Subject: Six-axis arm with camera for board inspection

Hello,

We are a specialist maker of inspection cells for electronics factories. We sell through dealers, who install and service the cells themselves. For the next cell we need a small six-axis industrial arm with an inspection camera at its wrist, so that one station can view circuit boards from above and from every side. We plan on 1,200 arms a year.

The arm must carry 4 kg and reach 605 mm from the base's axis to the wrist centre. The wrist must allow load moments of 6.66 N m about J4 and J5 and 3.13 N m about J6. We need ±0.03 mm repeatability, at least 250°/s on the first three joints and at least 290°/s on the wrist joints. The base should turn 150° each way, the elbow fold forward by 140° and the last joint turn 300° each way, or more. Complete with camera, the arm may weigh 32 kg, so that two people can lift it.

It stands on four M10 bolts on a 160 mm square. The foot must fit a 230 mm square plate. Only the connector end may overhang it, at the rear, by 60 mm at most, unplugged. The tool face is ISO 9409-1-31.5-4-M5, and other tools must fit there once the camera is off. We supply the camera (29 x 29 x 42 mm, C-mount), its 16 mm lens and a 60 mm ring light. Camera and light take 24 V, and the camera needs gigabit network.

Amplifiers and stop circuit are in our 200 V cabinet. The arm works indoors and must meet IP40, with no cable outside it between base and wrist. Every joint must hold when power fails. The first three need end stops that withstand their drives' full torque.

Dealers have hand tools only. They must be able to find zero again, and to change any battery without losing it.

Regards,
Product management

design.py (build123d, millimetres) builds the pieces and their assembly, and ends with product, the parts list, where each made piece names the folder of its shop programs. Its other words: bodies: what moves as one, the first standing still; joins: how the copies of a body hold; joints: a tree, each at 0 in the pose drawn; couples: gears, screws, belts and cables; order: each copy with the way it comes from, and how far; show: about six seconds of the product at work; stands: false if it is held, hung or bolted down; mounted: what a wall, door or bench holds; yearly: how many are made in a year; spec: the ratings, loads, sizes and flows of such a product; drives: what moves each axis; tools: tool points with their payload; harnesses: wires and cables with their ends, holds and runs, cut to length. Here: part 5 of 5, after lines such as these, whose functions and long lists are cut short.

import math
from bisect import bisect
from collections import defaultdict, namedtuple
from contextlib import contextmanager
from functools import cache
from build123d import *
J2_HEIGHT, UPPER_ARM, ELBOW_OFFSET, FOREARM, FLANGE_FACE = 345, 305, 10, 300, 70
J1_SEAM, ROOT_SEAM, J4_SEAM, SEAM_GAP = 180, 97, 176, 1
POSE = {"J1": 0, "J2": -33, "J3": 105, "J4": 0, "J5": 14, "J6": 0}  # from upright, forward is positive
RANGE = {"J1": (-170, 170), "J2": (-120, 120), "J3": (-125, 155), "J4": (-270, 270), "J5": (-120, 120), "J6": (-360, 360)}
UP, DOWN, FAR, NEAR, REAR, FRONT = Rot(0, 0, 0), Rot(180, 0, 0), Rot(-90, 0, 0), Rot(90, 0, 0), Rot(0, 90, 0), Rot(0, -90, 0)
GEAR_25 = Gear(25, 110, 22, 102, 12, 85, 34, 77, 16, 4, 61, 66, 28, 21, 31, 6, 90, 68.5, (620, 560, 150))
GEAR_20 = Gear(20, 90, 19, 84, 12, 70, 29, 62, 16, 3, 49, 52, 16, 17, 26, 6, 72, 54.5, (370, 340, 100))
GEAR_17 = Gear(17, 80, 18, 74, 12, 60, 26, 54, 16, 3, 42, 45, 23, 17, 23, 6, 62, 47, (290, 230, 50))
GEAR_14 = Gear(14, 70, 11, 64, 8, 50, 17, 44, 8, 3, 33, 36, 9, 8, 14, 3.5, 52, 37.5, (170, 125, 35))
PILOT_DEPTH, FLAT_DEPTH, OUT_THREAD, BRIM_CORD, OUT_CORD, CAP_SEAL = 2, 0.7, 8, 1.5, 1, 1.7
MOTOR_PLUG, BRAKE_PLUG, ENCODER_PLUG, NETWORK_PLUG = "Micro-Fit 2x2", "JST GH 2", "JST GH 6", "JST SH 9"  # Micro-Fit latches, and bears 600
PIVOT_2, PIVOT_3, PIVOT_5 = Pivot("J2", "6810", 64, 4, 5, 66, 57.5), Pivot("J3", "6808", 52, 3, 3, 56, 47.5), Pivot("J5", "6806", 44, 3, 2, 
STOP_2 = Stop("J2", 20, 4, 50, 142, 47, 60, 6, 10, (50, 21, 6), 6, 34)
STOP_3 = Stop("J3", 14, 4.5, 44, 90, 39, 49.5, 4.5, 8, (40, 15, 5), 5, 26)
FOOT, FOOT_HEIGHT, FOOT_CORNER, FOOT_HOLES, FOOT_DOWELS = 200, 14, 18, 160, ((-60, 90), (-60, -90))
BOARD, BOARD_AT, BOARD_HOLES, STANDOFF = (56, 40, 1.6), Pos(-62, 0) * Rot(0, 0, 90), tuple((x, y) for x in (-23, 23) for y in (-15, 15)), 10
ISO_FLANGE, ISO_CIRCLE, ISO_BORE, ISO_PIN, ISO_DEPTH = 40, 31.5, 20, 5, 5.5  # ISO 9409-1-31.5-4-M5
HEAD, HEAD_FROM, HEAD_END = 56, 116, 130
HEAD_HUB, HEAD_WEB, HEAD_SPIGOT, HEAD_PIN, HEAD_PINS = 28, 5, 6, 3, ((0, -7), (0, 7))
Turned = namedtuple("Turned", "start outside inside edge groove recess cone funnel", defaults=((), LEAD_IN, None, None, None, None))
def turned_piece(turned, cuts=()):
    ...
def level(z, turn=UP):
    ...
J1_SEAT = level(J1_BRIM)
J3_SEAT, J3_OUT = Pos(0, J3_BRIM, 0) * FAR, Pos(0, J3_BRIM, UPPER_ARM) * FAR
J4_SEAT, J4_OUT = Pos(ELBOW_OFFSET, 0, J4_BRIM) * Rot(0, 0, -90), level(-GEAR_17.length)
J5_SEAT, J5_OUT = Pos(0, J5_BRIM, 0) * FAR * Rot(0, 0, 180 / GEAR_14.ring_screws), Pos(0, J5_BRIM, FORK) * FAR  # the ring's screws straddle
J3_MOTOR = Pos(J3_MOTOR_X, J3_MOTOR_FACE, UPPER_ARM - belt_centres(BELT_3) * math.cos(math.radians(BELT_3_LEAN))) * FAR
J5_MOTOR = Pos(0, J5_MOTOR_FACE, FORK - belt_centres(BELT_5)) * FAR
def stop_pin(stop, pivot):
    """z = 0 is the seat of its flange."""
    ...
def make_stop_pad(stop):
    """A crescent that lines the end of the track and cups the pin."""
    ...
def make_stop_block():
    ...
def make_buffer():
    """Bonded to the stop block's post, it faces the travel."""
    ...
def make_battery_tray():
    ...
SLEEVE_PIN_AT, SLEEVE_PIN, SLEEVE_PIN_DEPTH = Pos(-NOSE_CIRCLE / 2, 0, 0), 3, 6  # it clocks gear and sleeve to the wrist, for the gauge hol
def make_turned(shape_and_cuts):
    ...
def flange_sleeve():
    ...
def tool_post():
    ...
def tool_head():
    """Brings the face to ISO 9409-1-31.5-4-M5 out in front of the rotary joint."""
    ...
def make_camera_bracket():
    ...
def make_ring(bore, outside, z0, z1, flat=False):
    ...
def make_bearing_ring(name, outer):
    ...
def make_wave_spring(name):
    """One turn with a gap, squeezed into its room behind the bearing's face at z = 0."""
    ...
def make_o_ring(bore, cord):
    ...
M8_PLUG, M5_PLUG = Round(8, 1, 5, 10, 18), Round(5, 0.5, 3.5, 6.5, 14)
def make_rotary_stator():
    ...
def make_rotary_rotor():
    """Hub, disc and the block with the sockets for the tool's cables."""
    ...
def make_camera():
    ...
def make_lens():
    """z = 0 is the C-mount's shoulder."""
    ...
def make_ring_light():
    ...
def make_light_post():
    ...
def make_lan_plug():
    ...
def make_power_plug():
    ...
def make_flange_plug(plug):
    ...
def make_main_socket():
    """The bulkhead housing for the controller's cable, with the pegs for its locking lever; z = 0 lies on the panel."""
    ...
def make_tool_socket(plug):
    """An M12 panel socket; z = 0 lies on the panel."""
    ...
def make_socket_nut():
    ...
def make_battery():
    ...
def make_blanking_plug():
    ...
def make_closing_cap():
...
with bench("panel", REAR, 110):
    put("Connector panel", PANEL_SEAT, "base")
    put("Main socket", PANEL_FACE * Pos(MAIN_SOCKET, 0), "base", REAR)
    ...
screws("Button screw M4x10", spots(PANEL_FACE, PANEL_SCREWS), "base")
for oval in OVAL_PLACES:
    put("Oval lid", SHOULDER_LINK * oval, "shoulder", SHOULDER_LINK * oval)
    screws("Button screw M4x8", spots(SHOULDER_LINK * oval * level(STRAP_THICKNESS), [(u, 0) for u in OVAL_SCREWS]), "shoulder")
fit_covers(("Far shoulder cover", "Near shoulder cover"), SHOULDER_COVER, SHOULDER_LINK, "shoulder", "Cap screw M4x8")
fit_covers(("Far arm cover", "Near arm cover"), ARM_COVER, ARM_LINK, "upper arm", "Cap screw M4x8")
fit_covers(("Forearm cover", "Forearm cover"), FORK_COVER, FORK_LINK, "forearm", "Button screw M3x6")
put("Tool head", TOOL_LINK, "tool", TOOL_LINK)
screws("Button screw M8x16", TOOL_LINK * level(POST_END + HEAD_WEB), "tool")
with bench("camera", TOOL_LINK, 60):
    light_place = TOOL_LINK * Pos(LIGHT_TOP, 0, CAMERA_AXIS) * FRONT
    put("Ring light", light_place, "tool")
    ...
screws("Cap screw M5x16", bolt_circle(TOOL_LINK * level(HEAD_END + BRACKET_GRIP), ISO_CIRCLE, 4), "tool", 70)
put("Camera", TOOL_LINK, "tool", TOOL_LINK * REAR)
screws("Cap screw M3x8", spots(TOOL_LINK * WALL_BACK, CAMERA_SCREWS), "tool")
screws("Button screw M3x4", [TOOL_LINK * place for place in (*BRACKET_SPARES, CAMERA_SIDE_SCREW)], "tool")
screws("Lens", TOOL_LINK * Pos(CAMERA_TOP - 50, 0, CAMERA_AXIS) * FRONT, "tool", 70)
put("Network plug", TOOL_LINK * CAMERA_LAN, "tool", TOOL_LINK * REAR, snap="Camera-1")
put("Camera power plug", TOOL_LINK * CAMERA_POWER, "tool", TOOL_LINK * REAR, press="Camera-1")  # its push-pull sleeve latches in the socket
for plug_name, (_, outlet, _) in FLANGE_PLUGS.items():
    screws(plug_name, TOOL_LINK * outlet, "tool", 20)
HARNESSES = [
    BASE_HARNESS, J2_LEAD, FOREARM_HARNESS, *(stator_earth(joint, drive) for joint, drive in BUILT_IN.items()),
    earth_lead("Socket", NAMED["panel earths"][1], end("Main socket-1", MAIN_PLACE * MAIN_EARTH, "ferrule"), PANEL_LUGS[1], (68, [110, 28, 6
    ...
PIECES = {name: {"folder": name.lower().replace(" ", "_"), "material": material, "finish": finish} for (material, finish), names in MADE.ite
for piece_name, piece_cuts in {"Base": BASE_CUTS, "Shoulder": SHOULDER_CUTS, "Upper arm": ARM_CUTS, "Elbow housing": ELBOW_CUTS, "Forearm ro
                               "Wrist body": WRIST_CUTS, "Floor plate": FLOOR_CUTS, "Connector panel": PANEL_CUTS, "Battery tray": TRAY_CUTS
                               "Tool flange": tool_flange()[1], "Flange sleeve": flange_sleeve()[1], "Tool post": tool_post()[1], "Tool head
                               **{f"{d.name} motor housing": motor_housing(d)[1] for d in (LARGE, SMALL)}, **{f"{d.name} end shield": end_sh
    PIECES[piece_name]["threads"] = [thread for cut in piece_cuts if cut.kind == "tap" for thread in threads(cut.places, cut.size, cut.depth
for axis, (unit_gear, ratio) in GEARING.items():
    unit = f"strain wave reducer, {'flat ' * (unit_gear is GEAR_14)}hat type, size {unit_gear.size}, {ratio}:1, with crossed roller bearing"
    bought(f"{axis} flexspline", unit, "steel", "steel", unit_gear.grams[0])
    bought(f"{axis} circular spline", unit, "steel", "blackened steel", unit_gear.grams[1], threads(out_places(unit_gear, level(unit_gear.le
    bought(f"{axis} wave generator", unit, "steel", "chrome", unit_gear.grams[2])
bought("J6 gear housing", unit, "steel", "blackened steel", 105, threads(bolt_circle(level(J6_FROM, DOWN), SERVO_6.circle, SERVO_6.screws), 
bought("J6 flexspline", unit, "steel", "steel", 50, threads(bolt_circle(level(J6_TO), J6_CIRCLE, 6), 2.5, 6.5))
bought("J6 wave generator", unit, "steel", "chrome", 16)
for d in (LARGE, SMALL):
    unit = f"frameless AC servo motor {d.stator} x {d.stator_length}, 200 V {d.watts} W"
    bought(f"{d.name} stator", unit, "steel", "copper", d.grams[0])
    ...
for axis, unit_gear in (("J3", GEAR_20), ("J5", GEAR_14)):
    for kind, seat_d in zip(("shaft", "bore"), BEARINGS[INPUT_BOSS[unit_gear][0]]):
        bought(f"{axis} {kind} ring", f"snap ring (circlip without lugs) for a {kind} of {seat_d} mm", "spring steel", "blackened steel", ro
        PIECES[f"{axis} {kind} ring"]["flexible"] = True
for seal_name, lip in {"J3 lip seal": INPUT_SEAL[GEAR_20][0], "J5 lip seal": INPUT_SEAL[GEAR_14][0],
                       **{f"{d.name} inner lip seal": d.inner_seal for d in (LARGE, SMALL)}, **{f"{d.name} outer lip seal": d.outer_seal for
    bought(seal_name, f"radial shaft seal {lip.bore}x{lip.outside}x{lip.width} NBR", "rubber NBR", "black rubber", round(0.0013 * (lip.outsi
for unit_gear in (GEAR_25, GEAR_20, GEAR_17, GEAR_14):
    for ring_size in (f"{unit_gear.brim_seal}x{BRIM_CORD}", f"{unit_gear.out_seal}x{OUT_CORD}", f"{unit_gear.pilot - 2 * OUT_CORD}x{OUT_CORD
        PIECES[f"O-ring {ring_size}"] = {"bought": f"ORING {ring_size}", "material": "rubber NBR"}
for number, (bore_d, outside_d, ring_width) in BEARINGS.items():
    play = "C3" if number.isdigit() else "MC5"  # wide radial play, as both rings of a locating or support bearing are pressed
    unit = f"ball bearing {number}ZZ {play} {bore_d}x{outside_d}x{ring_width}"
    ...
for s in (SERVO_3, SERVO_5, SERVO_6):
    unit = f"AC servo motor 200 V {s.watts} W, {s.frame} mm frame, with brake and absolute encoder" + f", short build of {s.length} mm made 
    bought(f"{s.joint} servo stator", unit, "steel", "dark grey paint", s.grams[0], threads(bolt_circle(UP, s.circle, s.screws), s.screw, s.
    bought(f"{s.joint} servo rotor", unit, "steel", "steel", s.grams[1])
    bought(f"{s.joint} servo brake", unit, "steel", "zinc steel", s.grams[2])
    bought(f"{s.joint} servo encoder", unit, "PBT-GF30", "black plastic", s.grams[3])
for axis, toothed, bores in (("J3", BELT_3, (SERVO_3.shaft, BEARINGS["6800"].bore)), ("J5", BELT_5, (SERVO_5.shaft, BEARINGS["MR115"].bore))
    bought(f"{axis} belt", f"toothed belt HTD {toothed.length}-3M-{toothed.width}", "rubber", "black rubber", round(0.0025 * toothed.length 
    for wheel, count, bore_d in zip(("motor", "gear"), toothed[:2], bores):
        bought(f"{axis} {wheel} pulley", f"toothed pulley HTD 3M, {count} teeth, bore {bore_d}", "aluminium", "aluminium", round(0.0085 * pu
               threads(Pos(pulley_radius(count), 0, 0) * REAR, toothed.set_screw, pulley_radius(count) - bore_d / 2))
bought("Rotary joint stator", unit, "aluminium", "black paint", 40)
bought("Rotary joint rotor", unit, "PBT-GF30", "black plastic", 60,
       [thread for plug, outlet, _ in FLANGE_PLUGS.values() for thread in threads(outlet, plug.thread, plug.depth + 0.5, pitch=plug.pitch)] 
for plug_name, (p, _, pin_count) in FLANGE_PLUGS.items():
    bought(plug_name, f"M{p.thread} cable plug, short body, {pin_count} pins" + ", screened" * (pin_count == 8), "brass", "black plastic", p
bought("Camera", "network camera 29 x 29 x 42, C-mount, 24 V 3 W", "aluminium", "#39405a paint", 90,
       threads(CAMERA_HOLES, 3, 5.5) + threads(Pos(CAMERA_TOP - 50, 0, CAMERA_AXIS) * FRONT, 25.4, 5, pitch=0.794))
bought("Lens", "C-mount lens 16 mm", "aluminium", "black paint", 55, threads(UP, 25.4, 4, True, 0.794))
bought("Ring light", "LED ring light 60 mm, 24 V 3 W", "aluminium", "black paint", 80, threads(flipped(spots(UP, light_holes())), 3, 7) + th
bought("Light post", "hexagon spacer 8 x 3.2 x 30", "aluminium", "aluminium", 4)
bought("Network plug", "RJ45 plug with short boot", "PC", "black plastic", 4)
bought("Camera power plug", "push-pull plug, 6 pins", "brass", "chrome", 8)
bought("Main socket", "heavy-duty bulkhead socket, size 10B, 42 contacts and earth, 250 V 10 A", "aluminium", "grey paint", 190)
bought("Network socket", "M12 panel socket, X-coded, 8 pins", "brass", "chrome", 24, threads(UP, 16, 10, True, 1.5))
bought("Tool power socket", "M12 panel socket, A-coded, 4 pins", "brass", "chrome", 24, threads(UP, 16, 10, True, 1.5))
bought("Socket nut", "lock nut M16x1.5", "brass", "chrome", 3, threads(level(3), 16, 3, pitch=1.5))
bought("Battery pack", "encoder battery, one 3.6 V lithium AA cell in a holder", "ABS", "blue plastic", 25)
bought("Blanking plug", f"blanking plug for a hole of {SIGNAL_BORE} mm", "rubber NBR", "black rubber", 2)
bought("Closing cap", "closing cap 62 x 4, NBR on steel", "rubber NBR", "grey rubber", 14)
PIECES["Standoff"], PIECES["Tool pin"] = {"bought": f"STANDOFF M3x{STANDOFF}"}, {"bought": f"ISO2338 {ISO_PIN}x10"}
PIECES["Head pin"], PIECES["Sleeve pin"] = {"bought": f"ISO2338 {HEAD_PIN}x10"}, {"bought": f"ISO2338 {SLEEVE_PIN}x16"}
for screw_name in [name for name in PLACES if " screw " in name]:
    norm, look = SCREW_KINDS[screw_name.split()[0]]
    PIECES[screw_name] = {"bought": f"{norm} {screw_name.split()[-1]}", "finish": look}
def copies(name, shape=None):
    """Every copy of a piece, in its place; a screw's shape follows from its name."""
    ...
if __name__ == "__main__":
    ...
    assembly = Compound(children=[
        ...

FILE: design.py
        *copies("Head pin", turned_piece(Turned(0, ((HEAD_PIN, 10),), edge=0.3))),  # Head pin
        *copies("Sleeve pin", turned_piece(Turned(0, ((SLEEVE_PIN, 16),), edge=0.3))),  # Sleeve pin
        *copies("Tool post", make_turned(tool_post())),  # Tool post
        *copies("Flange sleeve", make_turned(flange_sleeve())),  # Flange sleeve
        *copies("Rotary joint stator", make_rotary_stator()),  # Rotary joint stator
        *copies("Rotary joint rotor", make_rotary_rotor()),  # Rotary joint rotor
        *copies("Tool head", make_turned(tool_head())),  # Tool head
        *copies("Camera bracket", make_camera_bracket()),  # Camera bracket
        *copies("Camera", make_camera()),  # Camera
        *copies("Lens", make_lens()),  # Lens
        *copies("Ring light", make_ring_light()),  # Ring light
        *copies("Light post", make_light_post()),  # Light post
        *copies("Network plug", make_lan_plug()),  # Network plug
        *copies("Camera power plug", make_power_plug()),  # Camera power plug
        *copies("Flange network plug", make_flange_plug(M8_PLUG)),  # Flange network plug
        *copies("Flange power plug", make_flange_plug(M8_PLUG)),  # Flange power plug
        *copies("Light plug", make_flange_plug(M5_PLUG)),  # Light plug
        *copies("Main socket", make_main_socket()),  # Main socket
        *copies("Network socket", make_tool_socket(NETWORK_PLUG)),  # Network socket
        *copies("Tool power socket", make_tool_socket("JST GH 4")),  # Tool power socket
        *copies("Socket nut", make_socket_nut()),  # Socket nut
        *copies("Battery pack", make_battery()),  # Battery pack
        *copies("Standoff", make_ring(3, 4.2, 0, STANDOFF)),  # Standoff
        *copies("J1 buffer", make_buffer()),  # J1 buffer
        *copies("J1 stop block", make_stop_block()),  # J1 stop block
        *copies("J2 stop pin", make_turned(stop_pin(STOP_2, PIVOT_2))),  # J2 stop pin
        *copies("J2 stop pad", make_stop_pad(STOP_2)),  # J2 stop pad
        *copies("J3 stop pin", make_turned(stop_pin(STOP_3, PIVOT_3))),  # J3 stop pin
        *copies("J3 stop pad", make_stop_pad(STOP_3)),  # J3 stop pad
        *copies("Blanking plug", make_blanking_plug()),  # Blanking plug
        *copies("Closing cap", make_closing_cap()),  # Closing cap
        *copies("Battery tray", make_battery_tray()),  # Battery tray
        *copies("Wave washer MR115", make_wave_spring("MR115")),  # Wave washer MR115
        *copies("Wave washer 6800", make_wave_spring("6800")),  # Wave washer 6800
        *copies("Wave washer 6805", make_wave_spring("6805")),  # Wave washer 6805
        *copies("Wave washer 6806", make_wave_spring("6806")),  # Wave washer 6806
        *copies("O-ring 64x1", make_o_ring(GEAR_25.pilot - 2 * OUT_CORD, OUT_CORD)),  # O-ring 64x1
        *copies("O-ring 50x1", make_o_ring(GEAR_20.pilot - 2 * OUT_CORD, OUT_CORD)),  # O-ring 50x1
        *copies("O-ring 43x1", make_o_ring(GEAR_17.pilot - 2 * OUT_CORD, OUT_CORD)),  # O-ring 43x1
        *copies("O-ring 34x1", make_o_ring(GEAR_14.pilot - 2 * OUT_CORD, OUT_CORD)),  # O-ring 34x1
        *copies("Bearing MR115 inner ring", make_bearing_ring("MR115", outer=False)),  # Bearing MR115 inner ring
        *copies("Bearing MR115 outer ring", make_bearing_ring("MR115", outer=True)),  # Bearing MR115 outer ring
        *copies("Bearing 6800 inner ring", make_bearing_ring("6800", outer=False)),  # Bearing 6800 inner ring
        *copies("Bearing 6800 outer ring", make_bearing_ring("6800", outer=True)),  # Bearing 6800 outer ring
        *copies("Bearing 6805 inner ring", make_bearing_ring("6805", outer=False)),  # Bearing 6805 inner ring
        *copies("Bearing 6805 outer ring", make_bearing_ring("6805", outer=True)),  # Bearing 6805 outer ring
        *copies("Bearing 6806 inner ring", make_bearing_ring("6806", outer=False)),  # Bearing 6806 inner ring
        *copies("Bearing 6806 outer ring", make_bearing_ring("6806", outer=True)),  # Bearing 6806 outer ring
        *copies("Bearing 6808 inner ring", make_bearing_ring("6808", outer=False)),  # Bearing 6808 inner ring
        *copies("Bearing 6808 outer ring", make_bearing_ring("6808", outer=True)),  # Bearing 6808 outer ring
        *copies("Bearing 6810 inner ring", make_bearing_ring("6810", outer=False)),  # Bearing 6810 inner ring
        *copies("Bearing 6810 outer ring", make_bearing_ring("6810", outer=True)),  # Bearing 6810 outer ring
        *copies("O-ring 90x1.5", make_o_ring(GEAR_25.brim_seal, BRIM_CORD)),  # O-ring 90x1.5
        *copies("O-ring 68.5x1", make_o_ring(GEAR_25.out_seal, OUT_CORD)),  # O-ring 68.5x1
        *copies("O-ring 72x1.5", make_o_ring(GEAR_20.brim_seal, BRIM_CORD)),  # O-ring 72x1.5
        *copies("O-ring 54.5x1", make_o_ring(GEAR_20.out_seal, OUT_CORD)),  # O-ring 54.5x1
        *copies("O-ring 62x1.5", make_o_ring(GEAR_17.brim_seal, BRIM_CORD)),  # O-ring 62x1.5
        *copies("O-ring 47x1", make_o_ring(GEAR_17.out_seal, OUT_CORD)),  # O-ring 47x1
        *copies("O-ring 52x1.5", make_o_ring(GEAR_14.brim_seal, BRIM_CORD)),  # O-ring 52x1.5
        *copies("O-ring 37.5x1", make_o_ring(GEAR_14.out_seal, OUT_CORD)),  # O-ring 37.5x1
        *copies("Bracket screw M5x6"),  # Bracket screw M5x6
        *copies("Button screw M3x12"),  # Button screw M3x12

        *copies("Button screw M3x16"),  # Button screw M3x16
        *copies("Button screw M3x4"),  # Button screw M3x4
        *copies("Button screw M3x6"),  # Button screw M3x6
        *copies("Button screw M3x8"),  # Button screw M3x8
        *copies("Button screw M4x10"),  # Button screw M4x10
        *copies("Button screw M4x6"),  # Button screw M4x6
        *copies("Button screw M4x8"),  # Button screw M4x8
        *copies("Button screw M5x16"),  # Button screw M5x16
        *copies("Button screw M6x16"),  # Button screw M6x16
        *copies("Button screw M8x16"),  # Button screw M8x16
        *copies("Button screw M8x8"),  # Button screw M8x8
        *copies("Button screw with thread lock M5x8"),  # Button screw with thread lock M5x8
        *copies("Cap screw M2.5x10"),  # Cap screw M2.5x10
        *copies("Cap screw M2.5x8"),  # Cap screw M2.5x8
        *copies("Cap screw M2x6"),  # Cap screw M2x6
        *copies("Cap screw M3x10"),  # Cap screw M3x10
        *copies("Cap screw M3x16"),  # Cap screw M3x16
        *copies("Cap screw M3x25"),  # Cap screw M3x25
        *copies("Cap screw M3x30"),  # Cap screw M3x30
        *copies("Bracket screw M3x40"),  # Bracket screw M3x40
        *copies("Cap screw M3x45"),  # Cap screw M3x45
        *copies("Cap screw M3x8"),  # Cap screw M3x8
        *copies("Cap screw M4x10"),  # Cap screw M4x10
        *copies("Cap screw M4x16"),  # Cap screw M4x16
        *copies("Cap screw M4x25"),  # Cap screw M4x25
        *copies("Cap screw M4x35"),  # Cap screw M4x35
        *copies("Cap screw M4x40"),  # Cap screw M4x40
        *copies("Cap screw M4x5"),  # Cap screw M4x5
        *copies("Cap screw M4x8"),  # Cap screw M4x8
        *copies("Cap screw M5x12"),  # Cap screw M5x12
        *copies("Cap screw M5x16"),  # Cap screw M5x16
        *copies("Cap screw M8x25"),  # Cap screw M8x25
        *copies("Cap screw M10x16"),  # Cap screw M10x16
        *copies("Countersunk screw M3x12"),  # Countersunk screw M3x12
        *copies("Set screw M2x4"),  # Set screw M2x4
        *copies("Set screw M3x3"),  # Set screw M3x3
        *copies("Set screw M3x6"),  # Set screw M3x6
        *copies("Set screw M5x5"),  # Set screw M5x5
        *copies("Set screw M5x6"),  # Set screw M5x6
    ])


def hinge(name, on, moves, place):
    limits = {"range": [end - POSE[name] for end in RANGE[name]]} if name in RANGE else {}
    return {"name": name, "type": "hinge", "on": on, "moves": moves, "at": point(place), "axis": way(place), **limits}


def geared(follows, drive, ratio):
    return {"follows": follows, "drive": drive, "ratio": ratio, "between": [f"{drive} wave generator-1", f"{drive} {'circular spline' if ratio > 0 else 'flexspline'}-1"], "unit": True}


def belted(joint):
    return {"follows": f"{joint} rotor", "drive": f"{joint} input", "between": [f"{joint} motor pulley-1", f"{joint} gear pulley-1"], "belt": f"{joint} belt-1"}


def servo_drive(joint, rated, peak, speed):
    return {"joint": joint, "by": [NAMED[joint]["stator"], NAMED[joint]["rotor"]], "rated": rated, "peak": peak, "speed": speed, "brake": True}


def move(seconds, *angles):
    return {"move": {joint: angle - POSE[joint] for joint, angle in zip(POSE, angles)}, "seconds": seconds}


product = {
    "name": "Six-axis industrial robot arm, 605 mm and 4 kg, with inspection camera",
    "yearly": 1200,
    "pieces": PIECES,
    "bodies": BODIES,
    "joins": JOINS,
    "joints": [
        hinge("J1", "base", "shoulder", level(J1_SEAM)),
        hinge("J2", "shoulder", "upper arm", ARM_LINK * NEAR),
        hinge("J3", "upper arm", "elbow", ELBOW_LINK * NEAR),
        hinge("J4", "elbow", "forearm", FORK_LINK),
        hinge("J5", "forearm", "wrist", WRIST_LINK * NEAR),
        hinge("J6", "wrist", "tool", WRIST_LINK * level(FLANGE_FACE)),
        hinge("J1 rotor", "base", "J1 rotor", J1_SEAT),
        hinge("J2 rotor", "upper arm", "J2 rotor", ARM_LINK * NEAR),
        hinge("J3 input", "upper arm", "J3 input", ARM_LINK * J3_OUT * DOWN),
        hinge("J3 rotor", "upper arm", "J3 rotor", ARM_LINK * J3_MOTOR * DOWN),
        hinge("J4 rotor", "elbow", "J4 rotor", ELBOW_LINK * J4_SEAT),
        hinge("J5 input", "forearm", "J5 input", FORK_LINK * J5_OUT * DOWN),
        hinge("J5 rotor", "forearm", "J5 rotor", FORK_LINK * J5_MOTOR * DOWN),
        hinge("J6 rotor", "wrist", "J6 rotor", WRIST_LINK)],
    "couples": [geared("J1 rotor", "J1", 81), geared("J2 rotor", "J2", -121), geared("J3 input", "J3", -100), belted("J3"),
                geared("J4 rotor", "J4", 81), geared("J5 input", "J5", -100), belted("J5"), geared("J6 rotor", "J6", -50)],
    # Rated is the mean torque that motor and gear bear, peak what the gear bears at start and stop.
    "drives": [servo_drive("J1", 75, 178, 425), servo_drive("J2", 87, 217, 283.33), servo_drive("J3", 52, 107, 309.35),
               servo_drive("J4", 18, 54, 425), servo_drive("J5", 7.7, 19, 327.01), servo_drive("J6", 3.5, 8.3, 680)],
    "tools": [{"on": "Tool head-1", "at": point(TOOL_LINK * level(HEAD_END)), "payload_kg": 4}],
    "harnesses": HARNESSES,
    "order": ORDER[0],
    "show": [move(1.2, 0, 11, 115, 0, -36, 0), move(1.2, -31, 28, 108, -40, -53, 67), move(1.6, 31, 28, 108, 40, -53, -67),
             move(1.3, 0, 50, 47, 0, 32, 0), move(2, 150, 11, 115, 0, -36, 0), move(2, *POSE.values())],
    "stands": False,
    "mounted": ["Base-1"],
    "spec": {"grams": 28000 + 900,
             "loads": [{"joint": "J4", "newton_metres": 6.66}, {"joint": "J5", "newton_metres": 6.66}, {"joint": "J6", "newton_metres": 3.13}],
             "volts": 200, "ip": 40, "mates": [["Tool head-1", f"PCD {ISO_CIRCLE}"], ["Base-1", f"holes {FOOT_HOLES}"]]},
}
